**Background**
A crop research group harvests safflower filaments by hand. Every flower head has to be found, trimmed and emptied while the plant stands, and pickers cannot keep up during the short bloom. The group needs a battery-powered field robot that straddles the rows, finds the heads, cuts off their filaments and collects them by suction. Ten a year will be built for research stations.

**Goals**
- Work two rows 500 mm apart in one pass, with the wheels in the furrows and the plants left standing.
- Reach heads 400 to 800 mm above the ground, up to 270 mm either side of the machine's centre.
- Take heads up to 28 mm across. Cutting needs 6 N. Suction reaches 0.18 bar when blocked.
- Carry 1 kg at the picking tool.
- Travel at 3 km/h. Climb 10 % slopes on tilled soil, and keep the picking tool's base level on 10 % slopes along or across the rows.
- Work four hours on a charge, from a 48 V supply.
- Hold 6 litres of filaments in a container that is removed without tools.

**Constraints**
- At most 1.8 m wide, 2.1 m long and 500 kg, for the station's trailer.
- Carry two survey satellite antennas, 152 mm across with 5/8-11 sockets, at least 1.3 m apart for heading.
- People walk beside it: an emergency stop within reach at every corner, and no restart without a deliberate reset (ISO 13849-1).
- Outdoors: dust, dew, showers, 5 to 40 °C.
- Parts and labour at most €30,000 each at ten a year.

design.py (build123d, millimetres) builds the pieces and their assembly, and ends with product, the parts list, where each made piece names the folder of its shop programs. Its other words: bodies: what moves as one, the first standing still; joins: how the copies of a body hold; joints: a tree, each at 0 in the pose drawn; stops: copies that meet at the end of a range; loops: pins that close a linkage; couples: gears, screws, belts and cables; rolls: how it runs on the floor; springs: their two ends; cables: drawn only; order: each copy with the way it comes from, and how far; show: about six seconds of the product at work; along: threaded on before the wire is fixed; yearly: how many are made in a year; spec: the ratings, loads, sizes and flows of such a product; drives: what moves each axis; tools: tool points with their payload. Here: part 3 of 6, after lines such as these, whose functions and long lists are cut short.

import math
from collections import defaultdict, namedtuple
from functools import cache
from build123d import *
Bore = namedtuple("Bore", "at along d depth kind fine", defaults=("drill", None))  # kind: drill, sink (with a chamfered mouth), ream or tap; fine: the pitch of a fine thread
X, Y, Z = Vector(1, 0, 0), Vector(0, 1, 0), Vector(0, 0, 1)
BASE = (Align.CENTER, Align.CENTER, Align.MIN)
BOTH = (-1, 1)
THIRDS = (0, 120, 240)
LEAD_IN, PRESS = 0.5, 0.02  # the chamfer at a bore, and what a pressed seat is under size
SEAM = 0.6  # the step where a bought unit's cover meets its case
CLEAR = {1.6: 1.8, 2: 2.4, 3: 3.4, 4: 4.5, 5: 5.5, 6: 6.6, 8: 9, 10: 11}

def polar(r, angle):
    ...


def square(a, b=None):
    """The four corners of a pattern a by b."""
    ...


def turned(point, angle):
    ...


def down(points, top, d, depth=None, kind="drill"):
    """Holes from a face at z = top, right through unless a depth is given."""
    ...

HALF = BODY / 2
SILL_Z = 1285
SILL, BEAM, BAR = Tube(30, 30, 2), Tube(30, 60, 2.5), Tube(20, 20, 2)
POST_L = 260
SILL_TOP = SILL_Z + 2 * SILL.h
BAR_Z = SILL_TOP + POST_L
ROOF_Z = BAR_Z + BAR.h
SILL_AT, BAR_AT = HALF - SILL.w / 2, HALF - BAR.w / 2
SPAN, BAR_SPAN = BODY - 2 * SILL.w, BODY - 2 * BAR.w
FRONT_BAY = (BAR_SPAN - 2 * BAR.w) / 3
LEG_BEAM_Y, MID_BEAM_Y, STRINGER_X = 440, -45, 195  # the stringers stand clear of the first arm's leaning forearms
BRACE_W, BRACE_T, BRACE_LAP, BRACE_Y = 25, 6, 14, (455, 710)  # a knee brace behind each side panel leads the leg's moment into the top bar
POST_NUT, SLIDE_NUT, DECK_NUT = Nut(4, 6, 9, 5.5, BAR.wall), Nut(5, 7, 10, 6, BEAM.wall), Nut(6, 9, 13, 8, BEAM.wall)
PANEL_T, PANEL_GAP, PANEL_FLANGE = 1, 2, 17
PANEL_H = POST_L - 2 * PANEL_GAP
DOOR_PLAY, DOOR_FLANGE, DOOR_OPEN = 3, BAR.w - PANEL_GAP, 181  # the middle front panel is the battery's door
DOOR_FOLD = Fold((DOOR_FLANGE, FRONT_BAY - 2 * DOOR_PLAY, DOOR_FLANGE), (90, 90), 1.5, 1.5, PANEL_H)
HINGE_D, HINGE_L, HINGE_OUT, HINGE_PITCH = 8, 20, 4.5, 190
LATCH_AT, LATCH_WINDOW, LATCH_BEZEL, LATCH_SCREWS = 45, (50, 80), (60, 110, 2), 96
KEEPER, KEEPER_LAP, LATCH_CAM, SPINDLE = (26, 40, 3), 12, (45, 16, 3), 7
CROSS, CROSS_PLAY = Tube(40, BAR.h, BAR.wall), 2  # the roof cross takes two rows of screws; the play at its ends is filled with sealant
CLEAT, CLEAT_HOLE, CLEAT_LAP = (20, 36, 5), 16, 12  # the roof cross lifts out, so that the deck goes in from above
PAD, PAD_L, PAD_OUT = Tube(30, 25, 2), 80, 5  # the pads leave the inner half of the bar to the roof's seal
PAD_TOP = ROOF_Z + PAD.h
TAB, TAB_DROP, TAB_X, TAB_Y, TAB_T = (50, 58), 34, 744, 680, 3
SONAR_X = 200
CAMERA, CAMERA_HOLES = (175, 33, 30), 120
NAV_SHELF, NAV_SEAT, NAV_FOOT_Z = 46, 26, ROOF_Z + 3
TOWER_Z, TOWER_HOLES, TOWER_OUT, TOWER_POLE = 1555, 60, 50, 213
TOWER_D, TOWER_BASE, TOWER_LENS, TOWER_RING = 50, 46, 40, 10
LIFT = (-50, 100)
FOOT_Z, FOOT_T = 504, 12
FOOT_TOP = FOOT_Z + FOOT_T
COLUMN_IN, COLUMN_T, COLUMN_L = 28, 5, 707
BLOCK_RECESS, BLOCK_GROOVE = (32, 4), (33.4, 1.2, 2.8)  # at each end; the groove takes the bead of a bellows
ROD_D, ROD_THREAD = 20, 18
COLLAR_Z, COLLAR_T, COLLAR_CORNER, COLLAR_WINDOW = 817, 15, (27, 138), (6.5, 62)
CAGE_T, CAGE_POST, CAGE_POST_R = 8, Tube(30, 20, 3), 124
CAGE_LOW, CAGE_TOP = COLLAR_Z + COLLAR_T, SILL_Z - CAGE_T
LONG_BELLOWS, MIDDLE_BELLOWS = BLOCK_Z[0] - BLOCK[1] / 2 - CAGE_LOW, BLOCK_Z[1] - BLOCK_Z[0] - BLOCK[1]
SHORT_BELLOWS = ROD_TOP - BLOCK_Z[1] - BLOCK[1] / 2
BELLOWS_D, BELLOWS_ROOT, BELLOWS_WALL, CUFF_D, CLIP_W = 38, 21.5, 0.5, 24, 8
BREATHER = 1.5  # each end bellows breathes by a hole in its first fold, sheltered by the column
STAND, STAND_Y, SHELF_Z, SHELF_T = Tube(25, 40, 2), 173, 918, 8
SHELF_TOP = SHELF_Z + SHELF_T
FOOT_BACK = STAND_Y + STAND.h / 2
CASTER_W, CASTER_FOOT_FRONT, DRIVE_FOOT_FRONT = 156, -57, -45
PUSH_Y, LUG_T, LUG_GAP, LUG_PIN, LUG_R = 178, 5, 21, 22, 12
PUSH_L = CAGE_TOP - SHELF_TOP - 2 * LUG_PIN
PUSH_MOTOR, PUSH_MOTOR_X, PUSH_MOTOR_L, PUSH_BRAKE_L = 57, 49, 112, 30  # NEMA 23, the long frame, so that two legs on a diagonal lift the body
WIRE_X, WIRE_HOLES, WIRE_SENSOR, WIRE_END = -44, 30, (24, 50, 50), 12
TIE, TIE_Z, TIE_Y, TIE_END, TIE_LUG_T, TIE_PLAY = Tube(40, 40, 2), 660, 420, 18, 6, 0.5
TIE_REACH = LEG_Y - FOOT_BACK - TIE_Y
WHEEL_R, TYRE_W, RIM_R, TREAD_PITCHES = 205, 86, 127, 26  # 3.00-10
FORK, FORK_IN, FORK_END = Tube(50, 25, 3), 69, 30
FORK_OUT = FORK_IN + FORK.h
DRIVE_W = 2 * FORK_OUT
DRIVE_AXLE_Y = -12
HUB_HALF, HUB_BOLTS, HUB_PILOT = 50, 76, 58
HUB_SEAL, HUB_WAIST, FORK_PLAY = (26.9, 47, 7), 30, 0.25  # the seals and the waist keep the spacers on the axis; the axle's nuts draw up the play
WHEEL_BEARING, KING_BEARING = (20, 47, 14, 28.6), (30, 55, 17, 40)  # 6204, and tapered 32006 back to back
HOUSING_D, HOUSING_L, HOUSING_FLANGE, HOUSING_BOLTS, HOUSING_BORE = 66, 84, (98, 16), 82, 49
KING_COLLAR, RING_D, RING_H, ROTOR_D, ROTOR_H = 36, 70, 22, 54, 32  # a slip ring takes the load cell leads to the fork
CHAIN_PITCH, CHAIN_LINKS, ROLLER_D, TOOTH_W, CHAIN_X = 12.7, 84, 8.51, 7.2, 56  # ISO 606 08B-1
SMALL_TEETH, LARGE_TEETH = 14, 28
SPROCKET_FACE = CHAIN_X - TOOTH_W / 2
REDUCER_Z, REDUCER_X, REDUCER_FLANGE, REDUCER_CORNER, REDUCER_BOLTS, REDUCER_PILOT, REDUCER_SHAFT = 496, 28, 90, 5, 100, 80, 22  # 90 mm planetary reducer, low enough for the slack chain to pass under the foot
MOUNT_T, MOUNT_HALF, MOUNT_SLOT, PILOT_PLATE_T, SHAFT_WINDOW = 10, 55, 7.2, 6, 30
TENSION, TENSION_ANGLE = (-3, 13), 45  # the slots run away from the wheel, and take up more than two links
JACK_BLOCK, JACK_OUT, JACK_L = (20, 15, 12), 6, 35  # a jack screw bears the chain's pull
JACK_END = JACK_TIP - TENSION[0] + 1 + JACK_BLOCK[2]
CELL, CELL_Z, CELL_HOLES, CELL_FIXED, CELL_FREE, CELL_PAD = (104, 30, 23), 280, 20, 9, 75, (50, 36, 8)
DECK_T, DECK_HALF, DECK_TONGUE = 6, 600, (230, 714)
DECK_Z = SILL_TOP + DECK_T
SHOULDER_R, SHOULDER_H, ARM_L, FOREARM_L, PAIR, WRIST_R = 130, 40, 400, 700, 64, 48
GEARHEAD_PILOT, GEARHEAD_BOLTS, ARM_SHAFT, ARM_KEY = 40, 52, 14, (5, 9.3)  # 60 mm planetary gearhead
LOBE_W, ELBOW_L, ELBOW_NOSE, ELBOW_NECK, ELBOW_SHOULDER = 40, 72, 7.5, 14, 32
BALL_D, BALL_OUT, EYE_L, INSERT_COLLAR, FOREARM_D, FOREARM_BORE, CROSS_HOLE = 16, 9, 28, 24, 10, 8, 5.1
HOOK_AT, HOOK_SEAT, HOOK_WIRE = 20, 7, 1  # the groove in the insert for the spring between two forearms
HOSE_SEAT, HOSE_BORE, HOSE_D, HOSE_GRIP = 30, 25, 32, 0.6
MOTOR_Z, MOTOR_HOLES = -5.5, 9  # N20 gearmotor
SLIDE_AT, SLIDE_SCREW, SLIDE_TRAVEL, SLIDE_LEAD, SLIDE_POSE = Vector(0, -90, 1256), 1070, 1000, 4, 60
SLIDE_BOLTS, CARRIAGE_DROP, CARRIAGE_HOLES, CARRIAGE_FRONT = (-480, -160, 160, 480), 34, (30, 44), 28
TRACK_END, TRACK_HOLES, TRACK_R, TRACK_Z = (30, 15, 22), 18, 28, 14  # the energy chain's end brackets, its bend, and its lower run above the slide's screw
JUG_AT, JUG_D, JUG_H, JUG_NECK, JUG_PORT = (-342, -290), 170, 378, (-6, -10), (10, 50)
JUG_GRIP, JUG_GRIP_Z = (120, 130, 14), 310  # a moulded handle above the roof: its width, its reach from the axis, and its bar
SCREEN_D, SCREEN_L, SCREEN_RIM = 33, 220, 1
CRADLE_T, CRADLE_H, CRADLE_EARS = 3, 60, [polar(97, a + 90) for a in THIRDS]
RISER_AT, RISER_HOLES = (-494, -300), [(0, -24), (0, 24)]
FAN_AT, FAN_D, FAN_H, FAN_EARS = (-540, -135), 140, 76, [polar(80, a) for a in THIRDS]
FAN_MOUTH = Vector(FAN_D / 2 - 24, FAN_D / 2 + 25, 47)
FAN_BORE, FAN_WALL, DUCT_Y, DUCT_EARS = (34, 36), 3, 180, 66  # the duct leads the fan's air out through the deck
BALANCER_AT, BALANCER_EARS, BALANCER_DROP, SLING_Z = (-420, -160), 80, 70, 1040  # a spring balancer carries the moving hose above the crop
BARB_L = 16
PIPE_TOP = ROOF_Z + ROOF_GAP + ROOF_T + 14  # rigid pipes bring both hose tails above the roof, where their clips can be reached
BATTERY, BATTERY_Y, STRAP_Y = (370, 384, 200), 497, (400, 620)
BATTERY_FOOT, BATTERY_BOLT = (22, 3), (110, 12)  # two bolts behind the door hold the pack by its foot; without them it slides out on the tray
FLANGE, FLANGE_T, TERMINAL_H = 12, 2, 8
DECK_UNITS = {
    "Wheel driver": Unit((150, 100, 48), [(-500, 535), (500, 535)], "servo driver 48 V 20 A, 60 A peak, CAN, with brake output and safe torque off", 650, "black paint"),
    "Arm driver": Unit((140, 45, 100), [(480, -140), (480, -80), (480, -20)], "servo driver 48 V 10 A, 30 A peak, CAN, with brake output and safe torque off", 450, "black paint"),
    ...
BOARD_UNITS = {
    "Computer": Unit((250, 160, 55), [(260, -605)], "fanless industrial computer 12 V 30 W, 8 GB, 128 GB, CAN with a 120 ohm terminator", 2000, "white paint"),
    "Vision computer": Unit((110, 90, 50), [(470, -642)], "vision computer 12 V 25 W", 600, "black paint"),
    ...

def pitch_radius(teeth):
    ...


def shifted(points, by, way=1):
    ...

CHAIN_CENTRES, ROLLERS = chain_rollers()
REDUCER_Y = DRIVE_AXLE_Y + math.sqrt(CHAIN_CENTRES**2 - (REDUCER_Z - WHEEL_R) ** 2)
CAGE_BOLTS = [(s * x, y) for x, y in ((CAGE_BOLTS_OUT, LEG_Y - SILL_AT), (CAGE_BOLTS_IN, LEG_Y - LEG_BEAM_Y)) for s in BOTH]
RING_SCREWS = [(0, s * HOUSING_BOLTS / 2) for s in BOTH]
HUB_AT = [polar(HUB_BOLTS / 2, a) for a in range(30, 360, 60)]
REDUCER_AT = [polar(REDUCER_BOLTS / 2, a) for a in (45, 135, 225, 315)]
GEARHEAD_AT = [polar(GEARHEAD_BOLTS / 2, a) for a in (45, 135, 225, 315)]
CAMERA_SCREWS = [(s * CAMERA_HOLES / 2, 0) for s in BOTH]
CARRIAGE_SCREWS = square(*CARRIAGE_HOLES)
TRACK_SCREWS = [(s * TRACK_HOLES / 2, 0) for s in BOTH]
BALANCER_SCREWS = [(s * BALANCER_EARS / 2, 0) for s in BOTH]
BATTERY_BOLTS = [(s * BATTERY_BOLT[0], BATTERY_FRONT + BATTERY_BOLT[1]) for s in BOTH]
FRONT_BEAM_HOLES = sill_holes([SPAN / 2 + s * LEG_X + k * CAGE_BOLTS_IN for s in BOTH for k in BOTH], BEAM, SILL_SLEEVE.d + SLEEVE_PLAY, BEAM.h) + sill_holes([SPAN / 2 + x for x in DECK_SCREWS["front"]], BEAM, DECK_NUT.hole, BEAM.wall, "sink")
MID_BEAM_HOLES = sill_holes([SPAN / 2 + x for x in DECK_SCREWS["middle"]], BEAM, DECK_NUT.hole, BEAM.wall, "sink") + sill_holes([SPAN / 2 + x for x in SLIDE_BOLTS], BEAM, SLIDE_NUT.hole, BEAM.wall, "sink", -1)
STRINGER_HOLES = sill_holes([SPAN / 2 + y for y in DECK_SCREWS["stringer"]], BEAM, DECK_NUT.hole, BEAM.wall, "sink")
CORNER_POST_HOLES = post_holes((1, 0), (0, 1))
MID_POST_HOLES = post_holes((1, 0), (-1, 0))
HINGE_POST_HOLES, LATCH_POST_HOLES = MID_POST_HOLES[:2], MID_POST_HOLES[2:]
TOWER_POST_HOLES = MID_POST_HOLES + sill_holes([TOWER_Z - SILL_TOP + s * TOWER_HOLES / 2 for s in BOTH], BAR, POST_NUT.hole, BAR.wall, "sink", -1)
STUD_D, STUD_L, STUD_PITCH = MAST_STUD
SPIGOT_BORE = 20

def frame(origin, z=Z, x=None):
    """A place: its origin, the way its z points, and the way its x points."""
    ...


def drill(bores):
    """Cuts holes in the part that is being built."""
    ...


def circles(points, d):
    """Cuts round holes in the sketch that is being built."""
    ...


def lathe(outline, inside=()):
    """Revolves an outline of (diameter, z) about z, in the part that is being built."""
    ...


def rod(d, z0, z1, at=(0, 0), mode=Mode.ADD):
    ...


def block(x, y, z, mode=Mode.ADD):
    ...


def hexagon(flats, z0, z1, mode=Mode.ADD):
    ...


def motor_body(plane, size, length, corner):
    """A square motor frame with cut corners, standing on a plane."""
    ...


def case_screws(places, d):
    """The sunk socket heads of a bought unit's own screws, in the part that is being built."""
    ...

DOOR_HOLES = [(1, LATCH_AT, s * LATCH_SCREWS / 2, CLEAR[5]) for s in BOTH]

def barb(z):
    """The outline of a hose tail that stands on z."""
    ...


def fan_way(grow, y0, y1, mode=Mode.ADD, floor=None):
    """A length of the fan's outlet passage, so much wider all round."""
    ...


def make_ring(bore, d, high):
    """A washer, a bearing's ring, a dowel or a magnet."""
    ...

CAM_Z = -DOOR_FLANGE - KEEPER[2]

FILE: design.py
def bellows(length, folds, cuff=CLIP_W + 1):
    """A boot with a bead that snaps into the block at its length; at z = 0 it has a cuff for its clip and a breather toward +y, or a second bead."""
    wall, neck, step = BELLOWS_WALL, BELLOWS_ROOT + 2 * BELLOWS_WALL, (length - cuff) / folds
    groove, near, far = BLOCK_GROOVE
    bead = [(neck, near), (groove + 0.2, near), (groove + 0.2, far)]
    if cuff:
        outside, inside = [(CUFF_D, 0), (CUFF_D, cuff - wall)], [(ROD_D - 0.5, 0), (ROD_D - 0.5, cuff - wall), (BELLOWS_ROOT, cuff - wall)]
    else:
        outside, inside = [(d, -z) for d, z in reversed(bead)], [(BELLOWS_ROOT, -far)]
    for root in (cuff + k * step for k in range(folds)):
        outside += [(neck, root), (BELLOWS_D, root + step / 2 - wall), (BELLOWS_D, root + step / 2 + wall)]
        inside += [(BELLOWS_ROOT, root + wall), (BELLOWS_D - 2 * wall, root + step / 2), (BELLOWS_ROOT, root + step - wall)]
    with BuildPart() as part:
        lathe([*outside, (neck, length), *[(d, length + z) for d, z in bead]], [*inside, (BELLOWS_ROOT, length + far)])
        if cuff:
            drill([Bore((0, BELLOWS_D / 2, cuff + step / 2), (0, -1, 0), BREATHER, (BELLOWS_D - CUFF_D) / 2)])
    return part.part


@cache
def make_long_bellows():
    return bellows(LONG_BELLOWS, 18)


@cache
def make_middle_bellows():
    return bellows(MIDDLE_BELLOWS, 13, 0)


@cache
def make_short_bellows():
    return bellows(SHORT_BELLOWS, 14)


PISTON_Z, PISTON_L = 110, 10


@cache
def make_push_rod():
    """About its lower pin: the gear case, the stepper and its brake."""
    with BuildPart() as part:
        block((-10, 10), (-10, 10), (-11, 14))
        with BuildSketch(Plane.XY.offset(14)):
            with Locations(((PUSH_MOTOR_X + PUSH_MOTOR / 2 - 22) / 2, 0)):
                RectangleRounded(PUSH_MOTOR_X + PUSH_MOTOR / 2 + 22, PUSH_MOTOR, 5)
        extrude(amount=40)
        motor_body(Plane((PUSH_MOTOR_X, 0, 54)), PUSH_MOTOR, PUSH_MOTOR_L, 5)
        rod(PUSH_MOTOR - 5, 54 + PUSH_MOTOR_L, 54 + PUSH_MOTOR_L + PUSH_BRAKE_L, (PUSH_MOTOR_X, 0))
        drill([Bore((0, 10, 0), (0, -1, 0), 8.1, 20)])
    return part.part


@cache
def make_push_rod_tube():
    with BuildPart() as part:
        lathe([(36, 54), (36, 230), (38, 230), (38, 238)])
        rod(30, PISTON_Z + LIFT[0], PISTON_Z + PISTON_L + LIFT[1], mode=Mode.SUBTRACT)
        rod(20.1, PISTON_Z, 238, mode=Mode.SUBTRACT)
    return part.part


@cache
def make_push_rod_ram():
    with BuildPart() as part:
        lathe([(29.9, PISTON_Z), (29.9, PISTON_Z + PISTON_L), (20, PISTON_Z + PISTON_L), (20, PUSH_L + 10), (18, PUSH_L + 11)])
        drill([Bore((0, 10, PUSH_L), (0, -1, 0), 8.1, 20)])
    return part.part


@cache
def make_draw_wire_sensor():
    """A drum case between two screwed covers, with the potentiometer's cap on one of them."""
    deep, wide, high = WIRE_SENSOR
    cover = frame((-deep / 2, 0, high / 2), -X, Y)
    with BuildPart() as part:
        Box(*WIRE_SENSOR, align=BASE)
        fillet(part.edges().filter_by(Axis.X), 4)
        with BuildSketch(*[Plane(cover).offset(-depth) for depth in (4, deep - 4 + SEAM)]):
            Rectangle(wide, high)
            RectangleRounded(wide - 2 * SEAM, high - 2 * SEAM, 4 - SEAM, mode=Mode.SUBTRACT)
        extrude(amount=SEAM, mode=Mode.SUBTRACT)
        with Locations(cover):
            rod(38, 0, 30)
        fillet(part.edges().group_by(Axis.X)[0], 4)
        case_screws([cover * Pos(*at) for at in square(wide - 9)], 4.5)
        lathe([(8, high), (8, high + 9), (6, high + 9), (6, high + 14)])
        for s in BOTH:
            rod(4, 0, 10, (0, s * WIRE_HOLES / 2), Mode.SUBTRACT)
    return part.part


@cache
def make_wire_end():
    with BuildPart() as part:
        hexagon(7, -WIRE_END, 0)
        rod(4, 0, 6)
    return part.part


def tyre_section(sink, shoulder=180):
    """The tyre's section, with its crown and walls lying so much inside the outside."""
    half = TYRE_W / 2 - sink
    with BuildSketch(Plane.XZ) as section:
        with BuildLine():
            ThreePointArc((shoulder - sink / 2, -half), (WHEEL_R - sink, 0), (shoulder - sink / 2, half))
            for s in BOTH:
                ThreePointArc((shoulder - sink / 2, s * half), (160, s * (half - 2.5)), (RIM_R + 11, s * (30 - sink)))
                Line((RIM_R + 11, s * (30 - sink)), (RIM_R, s * (30 - sink)))
            Line((RIM_R, sink - 30), (RIM_R, 30 - sink))
        make_face()
    return section.sketch


TREAD = [[(-27, 44), (-21, 26), (-9, 13), (6, 6), (18, 14), (25, 23)], [(-6, 44), (-3, 27), (8, 29)]]  # round the tyre, and across it


@cache
def make_tyre():
    with BuildPart() as carcass:
        revolve(tyre_section(2.5), Axis.Z)
    with BuildPart() as grooves:
        with BuildSketch(Plane.YZ.offset(170)):
            for line in TREAD:
                with BuildLine():
                    offset(Polyline(*line, mode=Mode.PRIVATE), 1.6, kind=Kind.INTERSECTION, side=Side.RIGHT)
                make_face()
        extrude(amount=WHEEL_R - 168)
        add(carcass.part, mode=Mode.SUBTRACT)
    pitch = 360 / TREAD_PITCHES
    other = Rot(0, 0, pitch / 2) * mirror(grooves.part, Plane.XY)
    with BuildPart() as part:
        revolve(tyre_section(0), Axis.Z)
        with PolarLocations(0, TREAD_PITCHES):
            add([*grooves.solids(), *other.solids()], mode=Mode.SUBTRACT)
        revolve(tyre_section(8), Axis.Z, mode=Mode.SUBTRACT)
    return part.part


@cache
def make_rim():
    """A cast wheel with five twin spokes, and the sprocket's seat at +z."""
    bore, seat = WHEEL_BEARING[1] - PRESS, HUB_HALF - WHEEL_BEARING[2]
    bed = [(2 * RIM_R + 22, 34), (2 * RIM_R + 22, 30), (2 * RIM_R, 30)]
    with BuildPart() as part:
        lathe([*[(d, -z) for d, z in bed], *reversed(bed)], [(2 * RIM_R - 4, -34), (2 * RIM_R - 12, -10), (2 * RIM_R - 12, 10), (2 * RIM_R - 4, 34)])
        with BuildSketch():
            with PolarLocations(RIM_R / 2 + 9, 5), Locations((0, -8), (0, 8)):
                Rectangle(RIM_R - 24, 7)
        extrude(amount=8, both=True)
        lathe([(60, -SPROCKET_FACE - 5), (66, -10), (66, 10), (62, 34), (92, 37), (92, SPROCKET_FACE), (HUB_PILOT, SPROCKET_FACE), (HUB_PILOT, SPROCKET_FACE + 5)])
        rod(HUB_WAIST, -seat, seat, mode=Mode.SUBTRACT)
        for s in BOTH:
            rod(41, *sorted((s * (seat - 10), s * seat)), mode=Mode.SUBTRACT)
        rod(bore, seat, FORK_IN, mode=Mode.SUBTRACT)
        rod(bore, -FORK_IN, -seat, mode=Mode.SUBTRACT)
        drill(down(HUB_AT, SPROCKET_FACE, 8, 17))
    return part.part


def sprocket_teeth(teeth):
    """Adds the toothed plate, about z = 0."""
    r, seat, step = pitch_radius(teeth), ROLLER_D / 2 + 0.05, 360 / teeth
    edge = Vector(r, 0) + Vector(polar(seat, 90 + step / 2))
    tip = Vector(polar(r + 2.6, step / 2)) - Vector(polar(0.9, 90 + step / 2))
    with BuildSketch() as plate:
        with BuildLine():
            for k in range(teeth):
                ThreePointArc(*[turned(p, k * step) for p in ((edge.X, -edge.Y), (r - seat, 0), (edge.X, edge.Y))])
                Polyline(*[turned((p.X, p.Y), k * step) for p in (edge, tip)], *[turned((p.X, -p.Y), (k + 1) * step) for p in (tip, edge)])
        make_face()
    extrude(plate.sketch, TOOTH_W / 2, both=True)


@cache
def make_wheel_sprocket():
    with BuildPart() as part:
        sprocket_teeth(LARGE_TEETH)
        drill(down([(0, 0)], TOOTH_W / 2, HUB_PILOT + 0.1, TOOTH_W) + down(HUB_AT, TOOTH_W / 2, CLEAR[8], TOOTH_W))
    return part.part


MOTOR_SPROCKET_SCREW = Bore((0, 20, 13), (0, -1, 0), 5, 20 - REDUCER_SHAFT / 2)


@cache
def make_motor_sprocket():
    with BuildPart() as part:
        sprocket_teeth(SMALL_TEETH)
        rod(40, 0, 20)  # the hub points outward, so that the chain pulls at the middle of the shaft
        rod(REDUCER_SHAFT, -TOOTH_W, 20, mode=Mode.SUBTRACT)
        block((0, REDUCER_SHAFT / 2 + 2.8), (-3, 3), (-TOOTH_W, 20), Mode.SUBTRACT)
        drill([MOTOR_SPROCKET_SCREW])
    return part.part


@cache
def make_chain():
    rollers = [(p.X, p.Y) for p in ROLLERS] + [(p.X, -p.Y) for p in ROLLERS[-2:0:-1]]
    with BuildSketch() as plates:
        with Locations(*[frame((Vector(a) + Vector(b)) / 2, Z, Vector(b) - Vector(a)) for a, b in zip(rollers, rollers[1:] + rollers[:1])]):
            Rectangle(CHAIN_PITCH, 8)
        with Locations(*rollers):
            Circle(5.9)
    with BuildPart() as part:
        with Locations(*rollers):
            Cylinder(ROLLER_D / 2, 16.6)
        for z in (-7.4, 3.9):
            extrude(Pos(0, 0, z) * plates.sketch, 3.5, dir=Z)
    return part.part


REDUCER_BACK, REDUCER_THREAD, WHEEL_MOTOR_TOP = 127, 14, 190


@cache
def make_wheel_gearmotor():
    """About the output flange, with the servo standing along +y."""
    with BuildPart() as part:
        lathe([(86, 45 - REDUCER_BACK), (86, 0), (REDUCER_PILOT, 0), (REDUCER_PILOT, 5)])
        motor_body(Plane.XY.offset(-REDUCER_THREAD), REDUCER_FLANGE, REDUCER_THREAD, REDUCER_CORNER)
        with Locations((0, 0, -REDUCER_BACK)):
            Box(90, 100, 90)
        for y, size, length, corner in ((50, 86, 12, 6), (62, 80, 95, 10), (157, 80, WHEEL_MOTOR_TOP - 157, 4)):
            motor_body(Plane((0, y, -REDUCER_BACK), x_dir=X, z_dir=Y), size, length, corner)
        with Locations(*[Pos(0, 62, -REDUCER_BACK) * Rot(0, turn, 0) for turn in (0, 90, 180, 270)]), GridLocations(8, 1, 7, 1):
            block((-2, 2), (0, 86), (38, 40), Mode.SUBTRACT)  # cooling ribs
        case_screws([frame((x, WHEEL_MOTOR_TOP, z - REDUCER_BACK), Y) for x, z in square(62)], 7)
        block((-20, 20), (150, 180), (40 - REDUCER_BACK, 58 - REDUCER_BACK))
        rod(REDUCER_SHAFT + 0.1, -30, 5, mode=Mode.SUBTRACT)
        drill(down(REDUCER_AT, 0, 6, REDUCER_THREAD))
    return part.part


@cache
def make_wheel_gearmotor_shaft():
    with BuildPart() as part:
        lathe([(REDUCER_SHAFT, -30), (REDUCER_SHAFT, 47), (REDUCER_SHAFT - 2, 48)])
        block((0, REDUCER_SHAFT / 2 + 2.5), (-3, 3), (17, 45))
    return part.part


@cache
def make_dust_cap():
    with BuildPart() as part:
        lathe([(HOUSING_D + 4, -10), (HOUSING_D + 4, 2), (42, 31), (36, 33)], [(HOUSING_D - 1.4, -10), (HOUSING_D - 1.4, 0), (HOUSING_D - 4, 0), (38, 30), (0, 30), (0, 33)])
    return part.part


@cache
def make_slip_ring():
    with BuildPart() as part:
        lathe([(RING_D, -RING_H), (RING_D, -3), (HOUSING_FLANGE[0] - 4, -3), (HOUSING_FLANGE[0] - 4, 0)], [(ROTOR_D + 0.1, -RING_H), (ROTOR_D + 0.1, 0)])
        drill(down(RING_SCREWS, 0, CLEAR[4], 3))
    return part.part


ROTOR_SCREW = Bore((0, -ROTOR_D / 2, 5 - ROTOR_H), (0, 1, 0), 5, (ROTOR_D - KING_COLLAR) / 2)


@cache
def make_slip_ring_rotor():
    with BuildPart() as part:
        rod(ROTOR_D, -ROTOR_H, -2)
        rod(KING_COLLAR + 0.1, -ROTOR_H, -2, mode=Mode.SUBTRACT)
        drill([ROTOR_SCREW])
    return part.part


@cache
def make_load_cell():
    """A bar that bends along z; the fixed end is at the origin."""
    free = CELL_FREE - CELL_FIXED
    with BuildPart() as part:
        with Locations((free / 2, 0, 0)):
            Box(*CELL, align=BASE)
        drill([Bore((free / 2 + s * 7, CELL[1] / 2, CELL[2] / 2), (0, -1, 0), 17, CELL[1]) for s in BOTH])
        drill(down([(s * CELL_HOLES / 2, 0) for s in BOTH], CELL[2], CLEAR[8]) + down([(free + s * CELL_HOLES / 2, 0) for s in BOTH], CELL[2], 8))
    return part.part


ARM_SERVO_L = 212


@cache
def make_arm_servo():
    """About the output flange: gearhead, adapter, motor, brake and encoder, with two plugs on top."""
    with BuildPart() as part:
        lathe([(60, -62), (60, -44), (58, -44), (58, -20), (60, -20), (60, 0), (GEARHEAD_PILOT - 0.04, 0), (GEARHEAD_PILOT - 0.04, 3)])
        for z, length, corner in ((-84, 22, 4), (-170, 86, 9), (-ARM_SERVO_L, ARM_SERVO_L - 170, 5)):
            motor_body(Plane.XY.offset(z), 60, length, corner)
        for z in (-200, -160):
            block((-9, 9), (30, 42), (z, z + 20))
        rod(ARM_SHAFT + 0.1, -25, 3, mode=Mode.SUBTRACT)
        drill(down(GEARHEAD_AT, 0, 5, 10))
    return part.part


@cache
def make_arm_servo_shaft():
    with BuildPart() as part:
        lathe([(ARM_SHAFT, -25), (ARM_SHAFT, 3.1), (17, 3.1), (17, 5), (ARM_SHAFT, 5), (ARM_SHAFT, 34), (ARM_SHAFT - 2, 35)])
        block((0, ARM_KEY[1] - 0.3), (-ARM_KEY[0] / 2, ARM_KEY[0] / 2), (7.5, 32.5))
    return part.part


@cache
def make_rod_end():
    with BuildPart() as part:
        Cylinder(11, 6, rotation=(0, 90, 0))
        lathe([(6, 9), (6, 13), (FOREARM_D, 18), (FOREARM_D, EYE_L)])
        Sphere(BALL_D / 2 + 0.03, rotation=(0, 90, 0), mode=Mode.SUBTRACT)
        rod(6, EYE_L - 11, EYE_L, mode=Mode.SUBTRACT)
    return part.part


@cache
def make_rod_end_ball():
    """Long necks give it a wide swing; the longer one, at -z, bears on the elbow or the platform."""
    with BuildPart() as part:
        Sphere(BALL_D / 2)
        rod(7.6, (LOBE_W - PAIR) / 2, BALL_OUT)
        rod(5.04, -PAIR, PAIR, mode=Mode.SUBTRACT)
    return part.part


@cache
def make_forearm_tube():
    return make_ring(FOREARM_BORE, FOREARM_D, FOREARM_L - 2 * (EYE_L + INSERT_COLLAR))


@cache
def make_forearm_spring():
    r = HOOK_SEAT / 2 + HOOK_WIRE / 2 + 0.03
    with BuildPart() as part:
        rod(8, 13, PAIR - 13)
        rod(8 - 2 * HOOK_WIRE, 13 + HOOK_WIRE, PAIR - 13 - HOOK_WIRE, mode=Mode.SUBTRACT)
        for end in (frame((0, 0, 0), Z, X), frame((0, 0, PAIR), -Z, X)):
            with Locations(end):
                Torus(r, HOOK_WIRE / 2, rotation=(90, 0, 0))
                rod(0.9 * HOOK_WIRE, r, 13.5)
    return part.part


def make_hose_cuff():
    return make_ring(HOSE_BORE - HOSE_GRIP, HOSE_D, BARB_L)


@cache
def make_knife_motor():
    with BuildPart() as part:
        Box(10, 12, 9, align=BASE)
        with BuildSketch(Plane.XY.offset(9)):
            Circle(6)
            Rectangle(10, 12, mode=Mode.INTERSECT)
        extrude(amount=15)
        rod(4, -0.7, 0)
        rod(3.04, -0.7, 6, mode=Mode.SUBTRACT)
        for s in BOTH:
            rod(1.6, 0, 2.5, (0, s * MOTOR_HOLES / 2), Mode.SUBTRACT)
    return part.part


@cache
def make_knife_motor_shaft():
    with BuildPart() as part:
        rod(2.98, -10, 6)
        block((-2, -1), (-2, 2), (-10, -2), Mode.SUBTRACT)
    return part.part


HALL_L = 48


@cache
def make_hall_sensor():
    with BuildPart() as part:
        lathe([(6.8, 0), (6.8, 3), (8, 3), (8, HALL_L - 8), (7, HALL_L - 8), (7, HALL_L)])
    return part.part


SLIDE_BACK = MID_BEAM_Y - SLIDE_AT.Y
SLIDE_TOP, SLIDE_LOW, SLIDE_END = SILL_Z - SLIDE_AT.Z, -11, SLIDE_SCREW / 2 + 98


@cache
def make_slide():
    """About the middle of its screw: profile, rail, end plates, limit switches and the 57 mm stepper."""
    end = SLIDE_SCREW / 2
    with BuildPart() as part:
        block((-end - 12, end + 12), (SLIDE_BACK - 10, SLIDE_BACK + 10), (SLIDE_LOW, SLIDE_TOP))
        block((-end, end), (SLIDE_BACK - 20, SLIDE_BACK - 10), (-6, 6))
        for s in BOTH:
            block(sorted((s * end, s * (end + 12))), (-22, SLIDE_BACK - 10), (-25, 25))
            block(sorted((s * (SLIDE_TRAVEL / 2 + 25), s * end)), (12, SLIDE_BACK - 10), (8, 20))
        motor_body(Plane(X * (-end - 12), x_dir=Y, z_dir=-X), 44, 30, 6)
        motor_body(Plane(X * (-end - 42), x_dir=Y, z_dir=-X), 57, SLIDE_END - end - 42, 5)
        with Locations(frame((0, 0, 0), X)):
            rod(8.04, -end - 12, end + 12, mode=Mode.SUBTRACT)
        drill(down([(x, SLIDE_BACK) for x in SLIDE_BOLTS], SLIDE_TOP, CLEAR[5], SLIDE_TOP - SLIDE_LOW))
    return part.part


@cache
def make_slide_screw():
    end = SLIDE_SCREW / 2
    with BuildPart() as part:
        lathe([(8, -end - 11), (8, 0.04 - end), (12, 0.04 - end), (12, end - 0.04), (8, end - 0.04), (8, end + 11)])
    return part.part


@cache
def make_carriage():
    with BuildPart() as part:
        block((-25, 25), (-CARRIAGE_FRONT, SLIDE_BACK - 12), (-CARRIAGE_DROP, 20))
        block((-25, 25), (SLIDE_BACK - 20.04, SLIDE_BACK), (-6.04, 6.04), Mode.SUBTRACT)
        Cylinder(6.03, 50, rotation=(0, 90, 0), mode=Mode.SUBTRACT)
        for at in CARRIAGE_SCREWS:
            rod(4, -CARRIAGE_DROP, 8 - CARRIAGE_DROP, at, Mode.SUBTRACT)
    return part.part


@cache
def make_track_end():
    with BuildPart() as part:
        Box(*TRACK_END, align=BASE)
        drill(down(TRACK_SCREWS, TRACK_END[2], CLEAR[3]))
    return part.part


def stereo_camera(seat):
    """Its lenses look along -y; it is screwed on by its underside or its back."""
    length, deep, high = CAMERA
    with BuildPart() as part:
        with BuildSketch(Plane.XZ):
            SlotOverall(length, high)
        extrude(amount=deep / 2, both=True)
        with BuildSketch(Plane.XZ.offset(deep / 2)):
            SlotOverall(length - 3, high - 3)
        extrude(amount=-SEAM, mode=Mode.SUBTRACT)  # the front glass lies inside a rim
        for d, depth in ((18, 0.3), (9, 1)):
            drill([Bore((x, -deep / 2, 0), (0, 1, 0), d, depth) for x, _ in CAMERA_SCREWS])
        if seat == "back":
            drill([Bore((x, deep / 2, 0), (0, -1, 0), 3, 6) for x, _ in CAMERA_SCREWS])
        else:
            drill([Bore((x, 0, -high / 2), (0, 0, 1), 3, 6) for x, _ in CAMERA_SCREWS])
    return part.part


@cache
def make_picking_camera():
    return stereo_camera("back")


@cache
def make_navigation_camera():
    return stereo_camera("underside")


ANTENNA_PLUG, PLUG_BOOT, CAP_AT = (-50, 0, -6), 36, (-54, -6, -24)  # the corner of its angled plug, and where the socket's dust cap hangs


@cache
def make_antenna():
    """A dome and a base, screwed together from below with a bumper between them; it is sold with its angled plug."""
    x, _, z = ANTENNA_PLUG
    with BuildPart() as part:
        with BuildSketch(Plane.XZ):
            with BuildLine():
                Polyline((0, 63), (0, 0), (28, 0), (31, 2), (43, 22), (48, 26), (70, 29), (74, 32), (74, 33), (76, 33.5), (76, 37.5), (74, 38), (74, 39), (72, 42))
                TangentArc((0, 63), (72, 42), tangent=(1, 0))
            make_face()
        revolve(axis=Axis.Z)
        screws = [polar(64, a + 30) for a in range(0, 360, 60)]
        for at in screws:
            rod(9, 26, 30, at)
        case_screws([frame((*at, 26), -Z) for at in screws], 5)
        for d, low, high in ((11, 16, 30), (15, z + 6, 16), (11, z - 6, z + 6)):
            rod(d, low, high, (x, 0))
        with Locations(frame(ANTENNA_PLUG, Y)):
            rod(9, 0, PLUG_BOOT)
        rod(STUD_D, 0, STUD_L + 2, mode=Mode.SUBTRACT)
    return part.part


@cache
def make_socket_cap():
    with BuildPart() as part:
        lathe([(15, -14), (15, -2), (11, 0)], [(11, -14), (11, -3), (0, -3), (0, 0)])
    return part.part


@cache
def make_radio_antenna():
    with BuildPart() as part:
        lathe([(30, 6), (30, 10), (12, 26), (6, 30), (6, 50), (3, 52), (3, 70), (11, 72), (11, 88), (3, 90), (2.5, 340), (5, 342), (5, 350)])
    return part.part


@cache
def make_tower_pole():
    """About the middle of its foot, which bears on a post at x = 0."""
    with BuildPart() as part:
        block((0, 4), (-24, 24), (-TOWER_HOLES / 2 - 9, TOWER_HOLES / 2 + 9))
        with Locations(frame((0, 0, 0), X)):
            rod(36, 4, TOWER_OUT + 14)
        rod(18, 0, TOWER_POLE, (TOWER_OUT, 0))
        drill([Bore((4, 0, s * TOWER_HOLES / 2), (-1, 0, 0), CLEAR[4], 4) for s in BOTH])
    return part.part


@cache
def make_tower_base():
    with BuildPart() as part:
        lathe([(TOWER_D - 6, 0), (TOWER_D, 3), (TOWER_D, TOWER_BASE)])
    return part.part


def make_tower_lens():
    return make_ring(TOWER_D - 6, TOWER_D - 1, TOWER_LENS)


@cache
def make_tower_ring():
    with BuildPart() as part:
        lathe([(TOWER_D, 0), (TOWER_D, TOWER_RING - 1), (TOWER_D - 2, TOWER_RING)])
    return part.part


BARREL = [(22, -TAB_T - 10), (22, 0)]


@cache
def make_stop_button():
    with BuildPart() as part:
        lathe([*BARREL, (29, 0), (29, 9), (22, 10), (22, 16), (38, 18), (40, 20), (40, 26), (34, 30), (18, 32)])
    return part.part


@cache
def make_push_button():
    with BuildPart() as part:
        lathe([*BARREL, (29, 0), (29, 10), (27, 12), (23, 12), (23, 13), (16, 14.5)])
    return part.part


@cache
def make_selector():
    with BuildPart() as part:
        lathe([*BARREL, (29, 0), (29, 10), (27, 12), (23, 12), (23, 15)])
        block((-3, 3), (-12, 12), (15, 27))
    return part.part


CONTACT_L = 44

@cache
def make_contact_block():
    """Screws on to the barrel from behind the plate; its face is at z = 0."""
    with BuildPart() as part:
        block((-15, 15), (-15, 15), (0, 16))
        block((-15, 15), (-19, 19), (16, CONTACT_L))
        block((-1, 1), (-19, 19), (20, CONTACT_L), Mode.SUBTRACT)
        rod(22, 0, 12, mode=Mode.SUBTRACT)
    return part.part


@cache
def make_ultrasonic_sensor():
    with BuildPart() as part:
        lathe([(22, -22), (22, 0), (27, 0), (27, 3), (24, 5)])
    return part.part


@cache
def make_charge_socket():
    """Its cap faces down, from under the deck."""
    with BuildPart() as part:
        lathe([(26, -16), (30, -14), (30, 0), (22, 0), (22, DECK_T + 8), (18, DECK_T + 8), (18, DECK_T + 22)])
    return part.part


ISOLATOR_H, ISOLATOR_POSTS = 46, [(0, -13), (0, 13)]


@cache
def make_isolator():
    with BuildPart() as part:
        lathe([(22, -DECK_T - 10), (22, 0), (50, 0), (50, ISOLATOR_H - 14), (46, ISOLATOR_H - 12)])
        block((-10, 10), (-3, 3), (-DECK_T - 32, -DECK_T - 10))
        for at in ISOLATOR_POSTS:
            rod(16, ISOLATOR_H - 12, ISOLATOR_H, at)
    return part.part


@cache
def make_balancer():
    """About its foot; the cord leaves it at the top of z."""
    with BuildPart() as part:
        with BuildSketch():
            SlotCenterToCenter(BALANCER_EARS, 18)
            circles(BALANCER_SCREWS, CLEAR[4])
        extrude(amount=FLANGE_T)
        block((-15, 15), (-8, 8), (0, 20))
        with Locations((0, 0, 34)):
            Cylinder(28, 26, rotation=(90, 0, 0))
        rod(10, 50, BALANCER_DROP)
    return part.part


SLING_EYE = HOSE_D / 2 + 10


@cache
def make_hose_sling():
    """The hose runs along x, and the cord is tied to the eye at +z."""
    with BuildPart() as part:
        Cylinder(HOSE_D / 2 + 3, 24, rotation=(0, 90, 0))
        block((-5, 5), (-2, 2), (0, SLING_EYE))
        Cylinder(HOSE_D / 2, 24, rotation=(0, 90, 0), mode=Mode.SUBTRACT)
        drill([Bore((0, 2, SLING_EYE - 4), (0, -1, 0), 3, 4)])
    return part.part


JUG_Z = DECK_Z + CRADLE_T
JUG_SHOULDER, VALLEY_D, VALLEY_DEPTH, VALLEYS = 58, 30, 7, range(162, 400, 72)  # its shoulder is lobed
CAP_SKIRT, CAP_T, NECK_D, JUG_WALL = 16, 4, 42, 3.5  # the wall bears the fan's full suction


@cache
def make_jug_cap():
    with BuildPart() as part:
        lathe([(NECK_D + 7, -CAP_SKIRT), (NECK_D + 7, CAP_T - 1), (NECK_D + 5, CAP_T), *barb(CAP_T)], [(NECK_D, -CAP_SKIRT), (NECK_D, 0), (SPIGOT_BORE, 0), (SPIGOT_BORE, CAP_T + BARB_L)])
        with PolarLocations(NECK_D / 2 + 3, 12):
            block((0, 1.7), (-1.5, 1.5), (-CAP_SKIRT, CAP_T - 2))  # ribs for the hand
    return part.part


def jug_body(wall):
    """The jug's outside, or with its wall its inside."""
    centre = Vector(JUG_D / 2 - JUG_SHOULDER, 0, JUG_H - CAP_SKIRT - JUG_SHOULDER)
    valley = frame(centre + (X + Z).normalized() * (JUG_SHOULDER + VALLEY_D / 2 - VALLEY_DEPTH), Z - X)
    with BuildPart() as part:
        with BuildSketch(Plane.XZ) as section:
            with Locations((0, wall)):
                Rectangle(JUG_D / 2 - wall, JUG_H - CAP_SKIRT - 2 * wall, align=Align.MIN)
            fillet(section.vertices().group_by(Axis.X)[-1].sort_by(Axis.Y)[-1], JUG_SHOULDER - wall)
            fillet(section.vertices().group_by(Axis.Y)[0].sort_by(Axis.X)[-1], 10 - wall)
        revolve(axis=Axis.Z)
        with Locations(*[Rot(0, 0, angle) * valley for angle in VALLEYS]):
            Cylinder(VALLEY_D / 2 + wall, 2 * JUG_SHOULDER, mode=Mode.SUBTRACT)
    return part.part


@cache
def make_jug():
    """With two screw necks, for the inlet and for the fan."""
    width, reach, bar = JUG_GRIP
    with BuildPart() as part:
        with BuildSketch(Plane.XY.offset(JUG_GRIP_Z)):
            with Locations((0, reach / 2)):
                RectangleRounded(width, reach, 2 * bar)
                RectangleRounded(width - 2 * bar, reach - 2 * bar, bar, mode=Mode.SUBTRACT)
        extrude(amount=bar)
        fillet(part.edges().filter_by(Plane.XY), 4)
        add(jug_body(0))
        for at in (JUG_NECK, JUG_PORT):
            rod(NECK_D, JUG_H - 50, JUG_H, at)
        add(jug_body(JUG_WALL), mode=Mode.SUBTRACT)
        for at in (JUG_NECK, JUG_PORT):
            rod(NECK_D - 2 * JUG_WALL, JUG_H - 60, JUG_H, at, Mode.SUBTRACT)
    return part.part


@cache
def make_screen():
    with BuildPart() as part:
        lathe([(SCREEN_D, -SCREEN_L), (SCREEN_D, 0), (NECK_D - 1, 0), (NECK_D - 1, SCREEN_RIM)], [(0, -SCREEN_L), (0, 1 - SCREEN_L), (SCREEN_D - 1.6, 1 - SCREEN_L), (SCREEN_D - 1.6, SCREEN_RIM)])
        with Locations((0, 0, 4 - SCREEN_L)):
            for angle in (0, 60, 120):
                Box(2 * SCREEN_D, 13, SCREEN_L - 30, rotation=(0, 0, angle), align=BASE, mode=Mode.SUBTRACT)
    return part.part


@cache
def make_fan():
    """The inlet is on top, and the scroll blows along +y."""
    r = FAN_D / 2
    with BuildPart() as part:
        with BuildSketch():
            Circle(r)
            with Locations(*FAN_EARS):
                Circle(13)
            circles(FAN_EARS, CLEAR[4])
        extrude(amount=FLANGE_T)
        lathe([(FAN_D, FLANGE_T), (FAN_D, FAN_H - 6), (FAN_D - 12, FAN_H), *barb(FAN_H)])
        fan_way(FAN_WALL, 0, FAN_MOUTH.Y)
        rod(FAN_D - 8, 29, FAN_H - 5, mode=Mode.SUBTRACT)
        fan_way(0, 0, FAN_MOUTH.Y, Mode.SUBTRACT)
        rod(SPIGOT_BORE, FAN_H - 6, FAN_H + BARB_L, mode=Mode.SUBTRACT)
        rod(8.04, 8, 29, mode=Mode.SUBTRACT)
    return part.part


@cache
def make_fan_impeller():
    with BuildPart() as part:
        lathe([(8, 8), (8, 31), (110, 31), (110, 33)])
        with PolarLocations(34, 9), Locations(Pos(0, 0, 33) * Rot(0, 0, 30)):
            Box(38, 1.5, 32, align=BASE)
    return part.part


def hose(corners, radius):
    """A hose in the xz plane, through the corners of its centre line."""
    with BuildPart() as part:
        with BuildLine(Plane.XZ):
            FilletPolyline(*corners, radius=radius)
        with BuildSketch(Plane((corners[0][0], 0, corners[0][1]))):
            Circle(HOSE_D / 2)
            Circle((HOSE_BORE - HOSE_GRIP) / 2, mode=Mode.SUBTRACT)
        sweep()
    return part.part


INLET_AT, OUTLET_AT = Vector(*JUG_AT) + Vector(*JUG_NECK), Vector(*JUG_AT) + Vector(*JUG_PORT)
INLET_Z, OUTLET_Z, ARCH_Z = JUG_Z + JUG_H + CAP_T, JUG_Z + JUG_H + SCREEN_RIM + CAP_T, 1826


@cache
def make_inlet_hose():
    span = (Vector(*RISER_AT) - INLET_AT).length
    return hose([(0, INLET_Z), (0, ARCH_Z), (span, ARCH_Z), (span, PIPE_TOP)], span / 2 - 1)


@cache
def make_fan_hose():
    span = (Vector(*FAN_AT) - OUTLET_AT).length
    return hose([(0, OUTLET_Z), (0, ARCH_Z + 4), (span - 85, ARCH_Z + 4), (span, ARCH_Z - 150), (span, PIPE_TOP)], 68)


BATTERY_POSTS, POST_D, POST_H = {"plus": (150, 120), "minus": (150, 70), "data": (-150, 70)}, 22, 16  # across and up the front
HANDLE, HANDLE_X = (16, 140, 28), 70


@cache
def make_battery():
    """Its terminals, handles and foot face the door, and its top is flat."""
    front = BATTERY[1] / 2
    with BuildPart() as part:
        Box(*BATTERY, align=BASE)
        fillet(part.edges(), 5)
        block((5 - BATTERY[0] / 2, BATTERY[0] / 2 - 5), (front - 5, front + BATTERY_FOOT[0]), (0, BATTERY_FOOT[1]))
        drill(down(shifted(BATTERY_BOLTS, (0, BATTERY_Y), -1), BATTERY_FOOT[1], CLEAR[6]))
        with Locations(*[frame((x, front, z), Y) for x, z in BATTERY_POSTS.values()]):
            rod(POST_D, 0, POST_H)
        with Locations(*[frame((s * HANDLE_X, front, BATTERY[2] / 2), Y, X) for s in BOTH]):
            Box(*HANDLE, align=BASE)
            Box(HANDLE[0], HANDLE[1] - 20, HANDLE[2] - 6, align=BASE, mode=Mode.SUBTRACT)
    return part.part


@cache
def make_unit(name):
    length, width, high = (DECK_UNITS | BOARD_UNITS)[name].size
    with BuildPart() as part:
        Box(length, width, high, align=BASE)
        chamfer(part.edges().group_by(Axis.Z)[-1], 2)
        if name == "Computer":  # a finned middle between four screws, and sloping flutes to each side
            with Locations((0, -10, high)), GridLocations(4, 1, 20, 1):
                Box(2, width - 36, 8, mode=Mode.SUBTRACT)
            case_screws([Pos(x, y - 8, high) for x, y in square(100, 110)], 4)
            with Locations(*[Pos(s * 88, (k - 2) * 24 - 8, high) * Rot(0, -s * 4, 0) for s in BOTH for k in range(5)]):
                Box(44, 10, 3, mode=Mode.SUBTRACT)
        elif name == "Receiver":  # a smooth case with a bumper round each end
            with GridLocations(length - 8, 1, 2, 1):
                Box(8, width + 2, high + 1, align=BASE)
        elif width > 80:
            with Locations((0, -10, high)), GridLocations(8, 1, int(length / 12), 1):
                Box(4, width - 36, 8, mode=Mode.SUBTRACT)
        Box(length + 2 * FLANGE, min(width, 40), FLANGE_T, align=BASE)
        with Locations((0, width / 2 - 9, high)):
            Box(length - 10, 12, TERMINAL_H, align=BASE)
        drill(down([(s * (length + FLANGE) / 2, 0) for s in BOTH], FLANGE_T, CLEAR[4]))
    return part.part


# ---- Where each copy stands, what it moves with, and the order in which they go together
PLACES, BODIES = defaultdict(list), defaultdict(list, body=[])
JOINS, JOINTS, LOOPS, COUPLES, DRIVES, STOPS, SPRINGS, WHEELS, GROUPS = [], [], [], [], [], [], [], [], []


def xyz(v):
    return [round(c, 4) for c in Vector(v)]


class Bench:
    """Lays out copies about a place of its own, and notes the way in for each."""

    def __init__(self, place=Location(), body="body"):
        self.place, self.body, self.steps = place, body, []

    def point(self, at):
        return xyz((self.place * Pos(Vector(at))).position)

    def way(self, way):
        return xyz(Vector(self.point(Vector(way) * 1000)) / 1000 - self.place.position / 1000)

    def copy(self, piece, place=Location(), body=None):
        PLACES[piece].append(self.place * place)
        name = f"{piece}-{len(PLACES[piece])}"
        BODIES[body or self.body].append(name)
        return name

    def step(self, names, way=Z, travel=60, then=()):
        """then: further moves on the way out."""
        moves = {"path": [self.way(move) for move in (way * travel, *then)]} if then else {"from": self.way(way), "travel": travel}
        self.steps.append({"put": names, **moves})
        return names

    def put(self, piece, place=Location(), way=Z, travel=60, body=None, then=()):
        return self.step([self.copy(piece, place, body)], way, travel, then)[0]

    def put_all(self, piece, places, way=Z, travel=60, body=None):
        return self.step([self.copy(piece, place, body) for place in places], way, travel)

    def screw(self, piece, places, travel=None, body=None, then=()):
        """Screws and nuts that come in along their own z."""
        return self.step([self.copy(piece, place, body) for place in places], Plane(places[0]).z_dir, travel or float(piece.rpartition("x")[2]) + 5, then)

    def fit(self, group, name, way=Z, travel=60, then=()):
        GROUPS.append({"group": name, "steps": group.steps})
        self.step(["@" + name], way, travel, then)

    def joint(self, name, kind, on, moves, at, axis, **words):
        JOINTS.append({"name": name, "type": kind, "on": on, "moves": moves, "at": self.point(at), "axis": self.way(axis), **words})

    def bearing(self, size, place, inner, outer, way, seat):
        self.step([self.copy(f"{size} inner ring", place, inner), ring := self.copy(f"{size} outer ring", place, outer)], way, 30)
        join("press", ring, seat)


def join(kind, one, *others):
    JOINS.extend([one, other, kind] for other in others)


def set_nuts(b, nut, place, tube, holes):
    """Rivet nuts, in those holes of a tube that are drilled for them."""
    for along in sorted({h.along for h in holes if h.d == nut.hole}):
        seats = [place * frame(h.at, -Vector(along)) for h in holes if (h.d, h.along) == (nut.hole, along)]
        for copy in b.screw(f"Rivet nut M{nut.d}", seats, nut.length + 3):
            join("stake", copy, tube)


def lying(start, way):
    """A tube that lies along way, with its h upright."""
    return frame(start, way, Z.cross(way))


def on(points, z, way=Z, place=Location()):
    return [place * frame((x, y, z), way, X) for x, y in points]


CORNERS = {(-1, -1): 0, (1, -1): 90, (1, 1): 180, (-1, 1): 270}
ABOVE = 400  # from the deck to clear of the roof


def edge_places(fold):
    """Of the seals on a panel's top and bottom edge."""
    return [frame((fold.legs[0] - fold.t, s * PANEL_H / 2, fold.legs[1] / 2), s * Z, X) for s in BOTH]


DOOR_Z = SILL_TOP + POST_L / 2
HINGE_AT = Vector(1 - FRONT_BAY / 2, HALF + HINGE_OUT, DOOR_Z)
DOOR_PLACE = frame((FRONT_BAY / 2 - DOOR_PLAY, HALF - BAR.w, DOOR_Z), -X, Y)
LATCH_PLACE = frame((FRONT_BAY / 2 - DOOR_PLAY - LATCH_AT, HALF - PANEL_GAP, DOOR_Z), Y, X)


def lay_door(b, hinge_post, latch_post):
    """The door is packed in its bay while its hinges are welded on, and is painted with the frame."""
    join("weld", b.put("Door keeper", frame((FRONT_BAY / 2 - KEEPER_LAP + KEEPER[0] / 2, HALF - BAR.w, DOOR_Z), -Y, X), -Y), latch_post)
    door = b.put("Battery door", DOOR_PLACE, Y, body="door")
    for s in BOTH:
        at = Pos(HINGE_AT + Z * s * HINGE_PITCH / 2)
        pin, socket = b.step([b.copy("Hinge pin", at), b.copy("Hinge socket", at, "door")], Y)
        join("weld", pin, hinge_post)
        join("weld", socket, door)


def lay_latch(b):
    """The painted door gets its seals and its latch."""
    tapes = [DOOR_PLACE * frame((DOOR_FLANGE / 2, 0, z), way, X) for z, way in ((0, -Z), (DOOR_FOLD.legs[1], Z))]
    join("glue", "Battery door-1", *b.put_all("Door seal", [DOOR_PLACE * at for at in edge_places(DOOR_FOLD)], -Y, 5, "door"), *b.put_all("Door tape", tapes, Y, 30, "door"))
    s = Bench(LATCH_PLACE, "latch")
    cup, handle = s.step([s.copy("Latch cup", body="door"), s.copy("Latch handle")], Z, 40)
    screws = [(0, y) for _, _, y, _ in DOOR_HOLES]
    head, _ = s.screw("Button screw M5x12", on(screws, LATCH_BEZEL[2]), body="door")
    s.screw("Lock nut M5", on(screws, -DOOR_FOLD.t, -Z), 12, "door", [Z * -90, Y * -ABOVE])
    cam = s.put("Latch cam", Pos(0, 0, CAM_Z - LATCH_CAM[2]), -Z, 20)
    s.screw("Button screw M4x6", on([(0, 0)], CAM_Z - LATCH_CAM[2] - 1, -Z))
    b.steps += s.steps
    b.joint("door", "hinge", "body", "door", HINGE_AT, Z, range=[0, DOOR_OPEN], after={"latch": 90}, holds_by=[cam, "Door keeper-1"])
    s.joint("latch", "hinge", "door", "latch", (0, 0, -DOOR_FLANGE), Z, holds_by=[handle, cup])
    STOPS.extend({"joint": "door", "at": end, "between": pair} for end, pair in ((0, ["Battery door-1", "Door keeper-1"]), (DOOR_OPEN, [head, "Front panel-2"])))


def lay_cross():
    b, z = Bench(), BAR_Z + BAR.h / 2
    cross = b.put("Cross bar", lying((CROSS_PLAY - BAR_SPAN / 2, 0, z), X))
    halves = {j: b.put("Half bar", lying((0, j * CROSS.w / 2, z), j * Y)) for j in BOTH}
    join("weld", cross, *halves.values())
    return b


def pad_place(out):
    along = out.cross(Z)
    return lying(out * (HALF + PAD_OUT) - along * PAD_L / 2 + Z * (ROOF_Z + PAD.h / 2), along)


def lay_frame():
    b = Bench()
    ends, sides = {}, {}
    for layer in (0, 1):
        z = SILL_Z + (layer + 0.5) * SILL.h
        ends[layer, -1] = b.put("End sill", lying((-HALF, -SILL_AT, z), X))
        for s in BOTH:
            sides[layer, s] = b.put("Side sill", lying((s * SILL_AT, -SPAN / 2, z), Y))
        ends[layer, 1] = b.put("End sill", lying((-HALF, SILL_AT, z), X))
        for s in BOTH:
            join("weld", sides[layer, s], ends[layer, -1], ends[layer, 1])
    for s in BOTH:  # the two layers are stitch welded
        join("weld", ends[1, s], ends[0, s])
        join("weld", sides[1, s], sides[0, s])
    z = SILL_Z + BEAM.h / 2
    join("weld", front := b.put("Front beam", lying((-SPAN / 2, LEG_BEAM_Y, z), X), travel=80), *sides.values())
    join("weld", middle := b.put("Middle beam", lying((-SPAN / 2, MID_BEAM_Y, z), X), travel=80), *sides.values())
    for s in BOTH:
        join("weld", stringer := b.put("Stringer", lying((s * STRINGER_X, -SPAN / 2, z), Y), travel=80), middle, ends[0, -1], ends[1, -1])
        join("weld", stub := b.put("Stub beam", lying((s * SPAN / 2, -LEG_BEAM_Y, z), -s * X), travel=80), stringer, sides[0, s], sides[1, s])
        for j, beam in ((-1, stub), (1, front)):
            sleeves = b.put_all("Sill sleeve", on(CAGE_BOLTS, SILL_Z, place=leg_place(s, j)), Z, 70)
            for layer in (0, 1):
                join("weld", ends[layer, j], *sleeves[:2])
            join("weld", beam, *sleeves[2:])
    posts = {}
    for (i, j), turn in CORNERS.items():
        posts[i, j] = b.put("Corner post", Pos(i * BAR_AT, j * BAR_AT, SILL_TOP) * Rot(0, 0, turn))
    posts[0, -1] = b.put("Middle post", Pos(0, -BAR_AT, SILL_TOP))
    for s in BOTH:
        posts[s / 3, 1] = b.put("Latch post" if s > 0 else "Hinge post", Pos(s * (FRONT_BAY + BAR.w) / 2, BAR_AT, SILL_TOP) * Rot(0, 0, 180))
        posts[s, 0] = b.put("Tower post" if s > 0 else "Middle post", Pos(s * BAR_AT, 0, SILL_TOP) * Rot(0, 0, s * 90))
    for (i, j), post in posts.items():
        join("weld", post, ends[1, j] if j else sides[1, i])
    z = BAR_Z + BAR.h / 2
    bars = {(0, j): b.put("End bar", lying((-HALF, j * BAR_AT, z), X)) for j in BOTH}
    bars |= {(i, 0): b.put("Side bar", lying((i * BAR_AT, -BAR_SPAN / 2, z), Y)) for i in BOTH}
    for (i, j), post in posts.items():
        join("weld", post, bars[(0, j) if j else (i, 0)])
    for s in BOTH:
        join("weld", bars[s, 0], bars[0, -1], bars[0, 1])
    for i, j in CORNERS:
        foot = (i * (BAR_SPAN - BRACE_T) / 2 - j * BRACE_T / 2, j * BRACE_Y[0], SILL_TOP)
        join("weld", b.put("Knee brace", frame(foot, j * X, j * Y), -i * X), bars[i, 0], sides[1, i])
    for (i, j), turn in {(0, -1): 0, (1, 0): 90, (0, 1): 180, (-1, 0): 270}.items():
        ledge = b.put("Cleat" if (i, j) in posts else "Front cleat", Pos(i * BAR_SPAN / 2, j * BAR_SPAN / 2, BAR_Z - CLEAT[2]) * Rot(0, 0, turn), -Vector(i, j))
        join("weld", ledge, posts.get((i, j), bars[i, j]))
    for s in BOTH:
        join("weld", pad := b.put("Antenna pad", pad_place(s * Y)), bars[0, s])
        join("weld", b.put("Mast", Pos(0, s * HALF, PAD_TOP)), pad)
    join("weld", b.put("Camera bracket", NAV_PLACE, Y), pad)
    join("weld", b.put("Antenna pad", pad_place(-X)), bars[-1, 0])
    join("weld", b.put("Console", CONSOLE_PLACE, -Z), ends[0, -1])
    for place, sill in zip(STOP_TABS + SONAR_TABS, [*[sides[0, s] for s in BOTH for _ in BOTH], ends[0, 1], ends[0, 1]]):
        join("weld", b.put("Button tab", place, -Z), sill)
    lay_door(b, posts[-1 / 3, 1], posts[1 / 3, 1])
    drilled = {"Hinge post": HINGE_POST_HOLES, "Latch post": LATCH_POST_HOLES, "Corner post": CORNER_POST_HOLES, "Middle post": MID_POST_HOLES, "Tower post": TOWER_POST_HOLES, "Front beam": FRONT_BEAM_HOLES, "Middle beam": MID_BEAM_HOLES, "Stringer": STRINGER_HOLES}
    for piece, holes in drilled.items():
        for k, place in enumerate(PLACES[piece], 1):
            for nut in (POST_NUT, SLIDE_NUT, DECK_NUT):
                set_nuts(b, nut, place, f"{piece}-{k}", holes)
    return b


def hanging(x, y, out):
    """A plate under the sill, just inside the tube's rounded corner."""
    return frame(Vector(x, y, SILL_Z) - out * (TAB_T + 2), out, Z.cross(out))


NAV_PLACE = frame((0, HALF + PAD_OUT + PAD.w / 2, NAV_FOOT_Z), Y, Z)
CONSOLE_PLACE = hanging(0, -HALF, -Y)
STOP_TABS = [hanging(i * TAB_X, j * TAB_Y, i * X) for i in BOTH for j in BOTH]
SONAR_TABS = [hanging(s * SONAR_X, HALF, Y) for s in BOTH]


def lay_cage(place):
    b = Bench(place)
    collar = b.put("Collar", Pos(0, 0, COLLAR_Z))
    posts = b.put_all("Cage post", [Rot(0, 0, a) * Pos(0, CAGE_POST_R, CAGE_LOW) for a in THIRDS])
    plate = b.put("Cage plate", Pos(0, 0, CAGE_TOP))
    join("weld", collar, *posts)
    join("weld", plate, *posts, *b.put_all("Clevis lug", [frame((0, PUSH_Y + s * LUG_GAP / 2, CAGE_TOP), s * Y, s * X) for s in BOTH], -Z))
    return b


def column_face(angle):
    return Rot(0, 0, angle) * frame((0, -COLUMN_IN, FOOT_TOP), -Y, X)


def jack_place(inboard):
    """On the jack screw's axis, abreast of the reducer's; z points toward the wheel, and y away from the motor plate."""
    out = -Vector(0, *polar(1, TENSION_ANGLE))
    return frame((inboard * (REDUCER_X + PILOT_PLATE_T - JACK_OUT), REDUCER_Y, REDUCER_Z), out, (-inboard * X).cross(out))


def lay_column(place, leg, driven, inboard):
    b = Bench(place, leg)
    kind, width = ("Drive", DRIVE_W) if driven else ("Caster", CASTER_W)
    foot = b.put(f"{kind} foot", Pos(0, 0, FOOT_Z))
    plates = [b.put("Column plate", column_face(a), Vector(turned((0, -1), a)), 150) for a in THIRDS]
    for k, plate in enumerate(plates):  # outside corner welds
        join("weld", plate, foot, plates[k - 1])
    posts = b.put_all("Stand post", [Pos(s * inboard * (width - STAND.w) / 2, STAND_Y, FOOT_TOP) for s in BOTH], Y)
    shelf = b.put(f"{kind} shelf", Pos(0, 0, SHELF_Z), Y, 100)
    join("weld", foot, *posts)
    join("weld", shelf, *posts, *b.put_all("Clevis lug", [frame((0, PUSH_Y + s * LUG_GAP / 2, SHELF_TOP), s * Y, -s * X) for s in BOTH], Y, 100))
    lug = frame((inboard * CASTER_W / 2, FOOT_BACK + TIE_REACH, TIE_Z), inboard * X, Y)
    join("weld", b.put("Pivot lug" if driven else "Slotted lug", lug, inboard * X), posts[1])
    if driven:
        for s in BOTH:
            join("weld", fork := b.put("Fork leg", frame((s * (FORK_IN + FORK.h / 2), DRIVE_AXLE_Y, WHEEL_R - FORK_END), Z, Y), -Z), foot)
            join("weld", b.put("Fork sleeve", frame((s * FORK_IN, DRIVE_AXLE_Y, WHEEL_R), s * X), s * X), fork)
            join("weld", b.put("Cell pad", frame((s * FORK_OUT, DRIVE_AXLE_Y - CELL_FIXED, CELL_Z), s * X, Y), s * X), fork)
        face = REDUCER_X + PILOT_PLATE_T
        join("weld", mount := b.put("Motor plate", frame((face if inboard > 0 else -face - MOUNT_T, REDUCER_Y, REDUCER_Z), X, Y), Y, 160), foot)
        join("weld", b.put("Jack block", jack_place(inboard) * Pos(0, -JACK_OUT, JACK_END - JACK_BLOCK[2]), -inboard * X), mount)
    return b
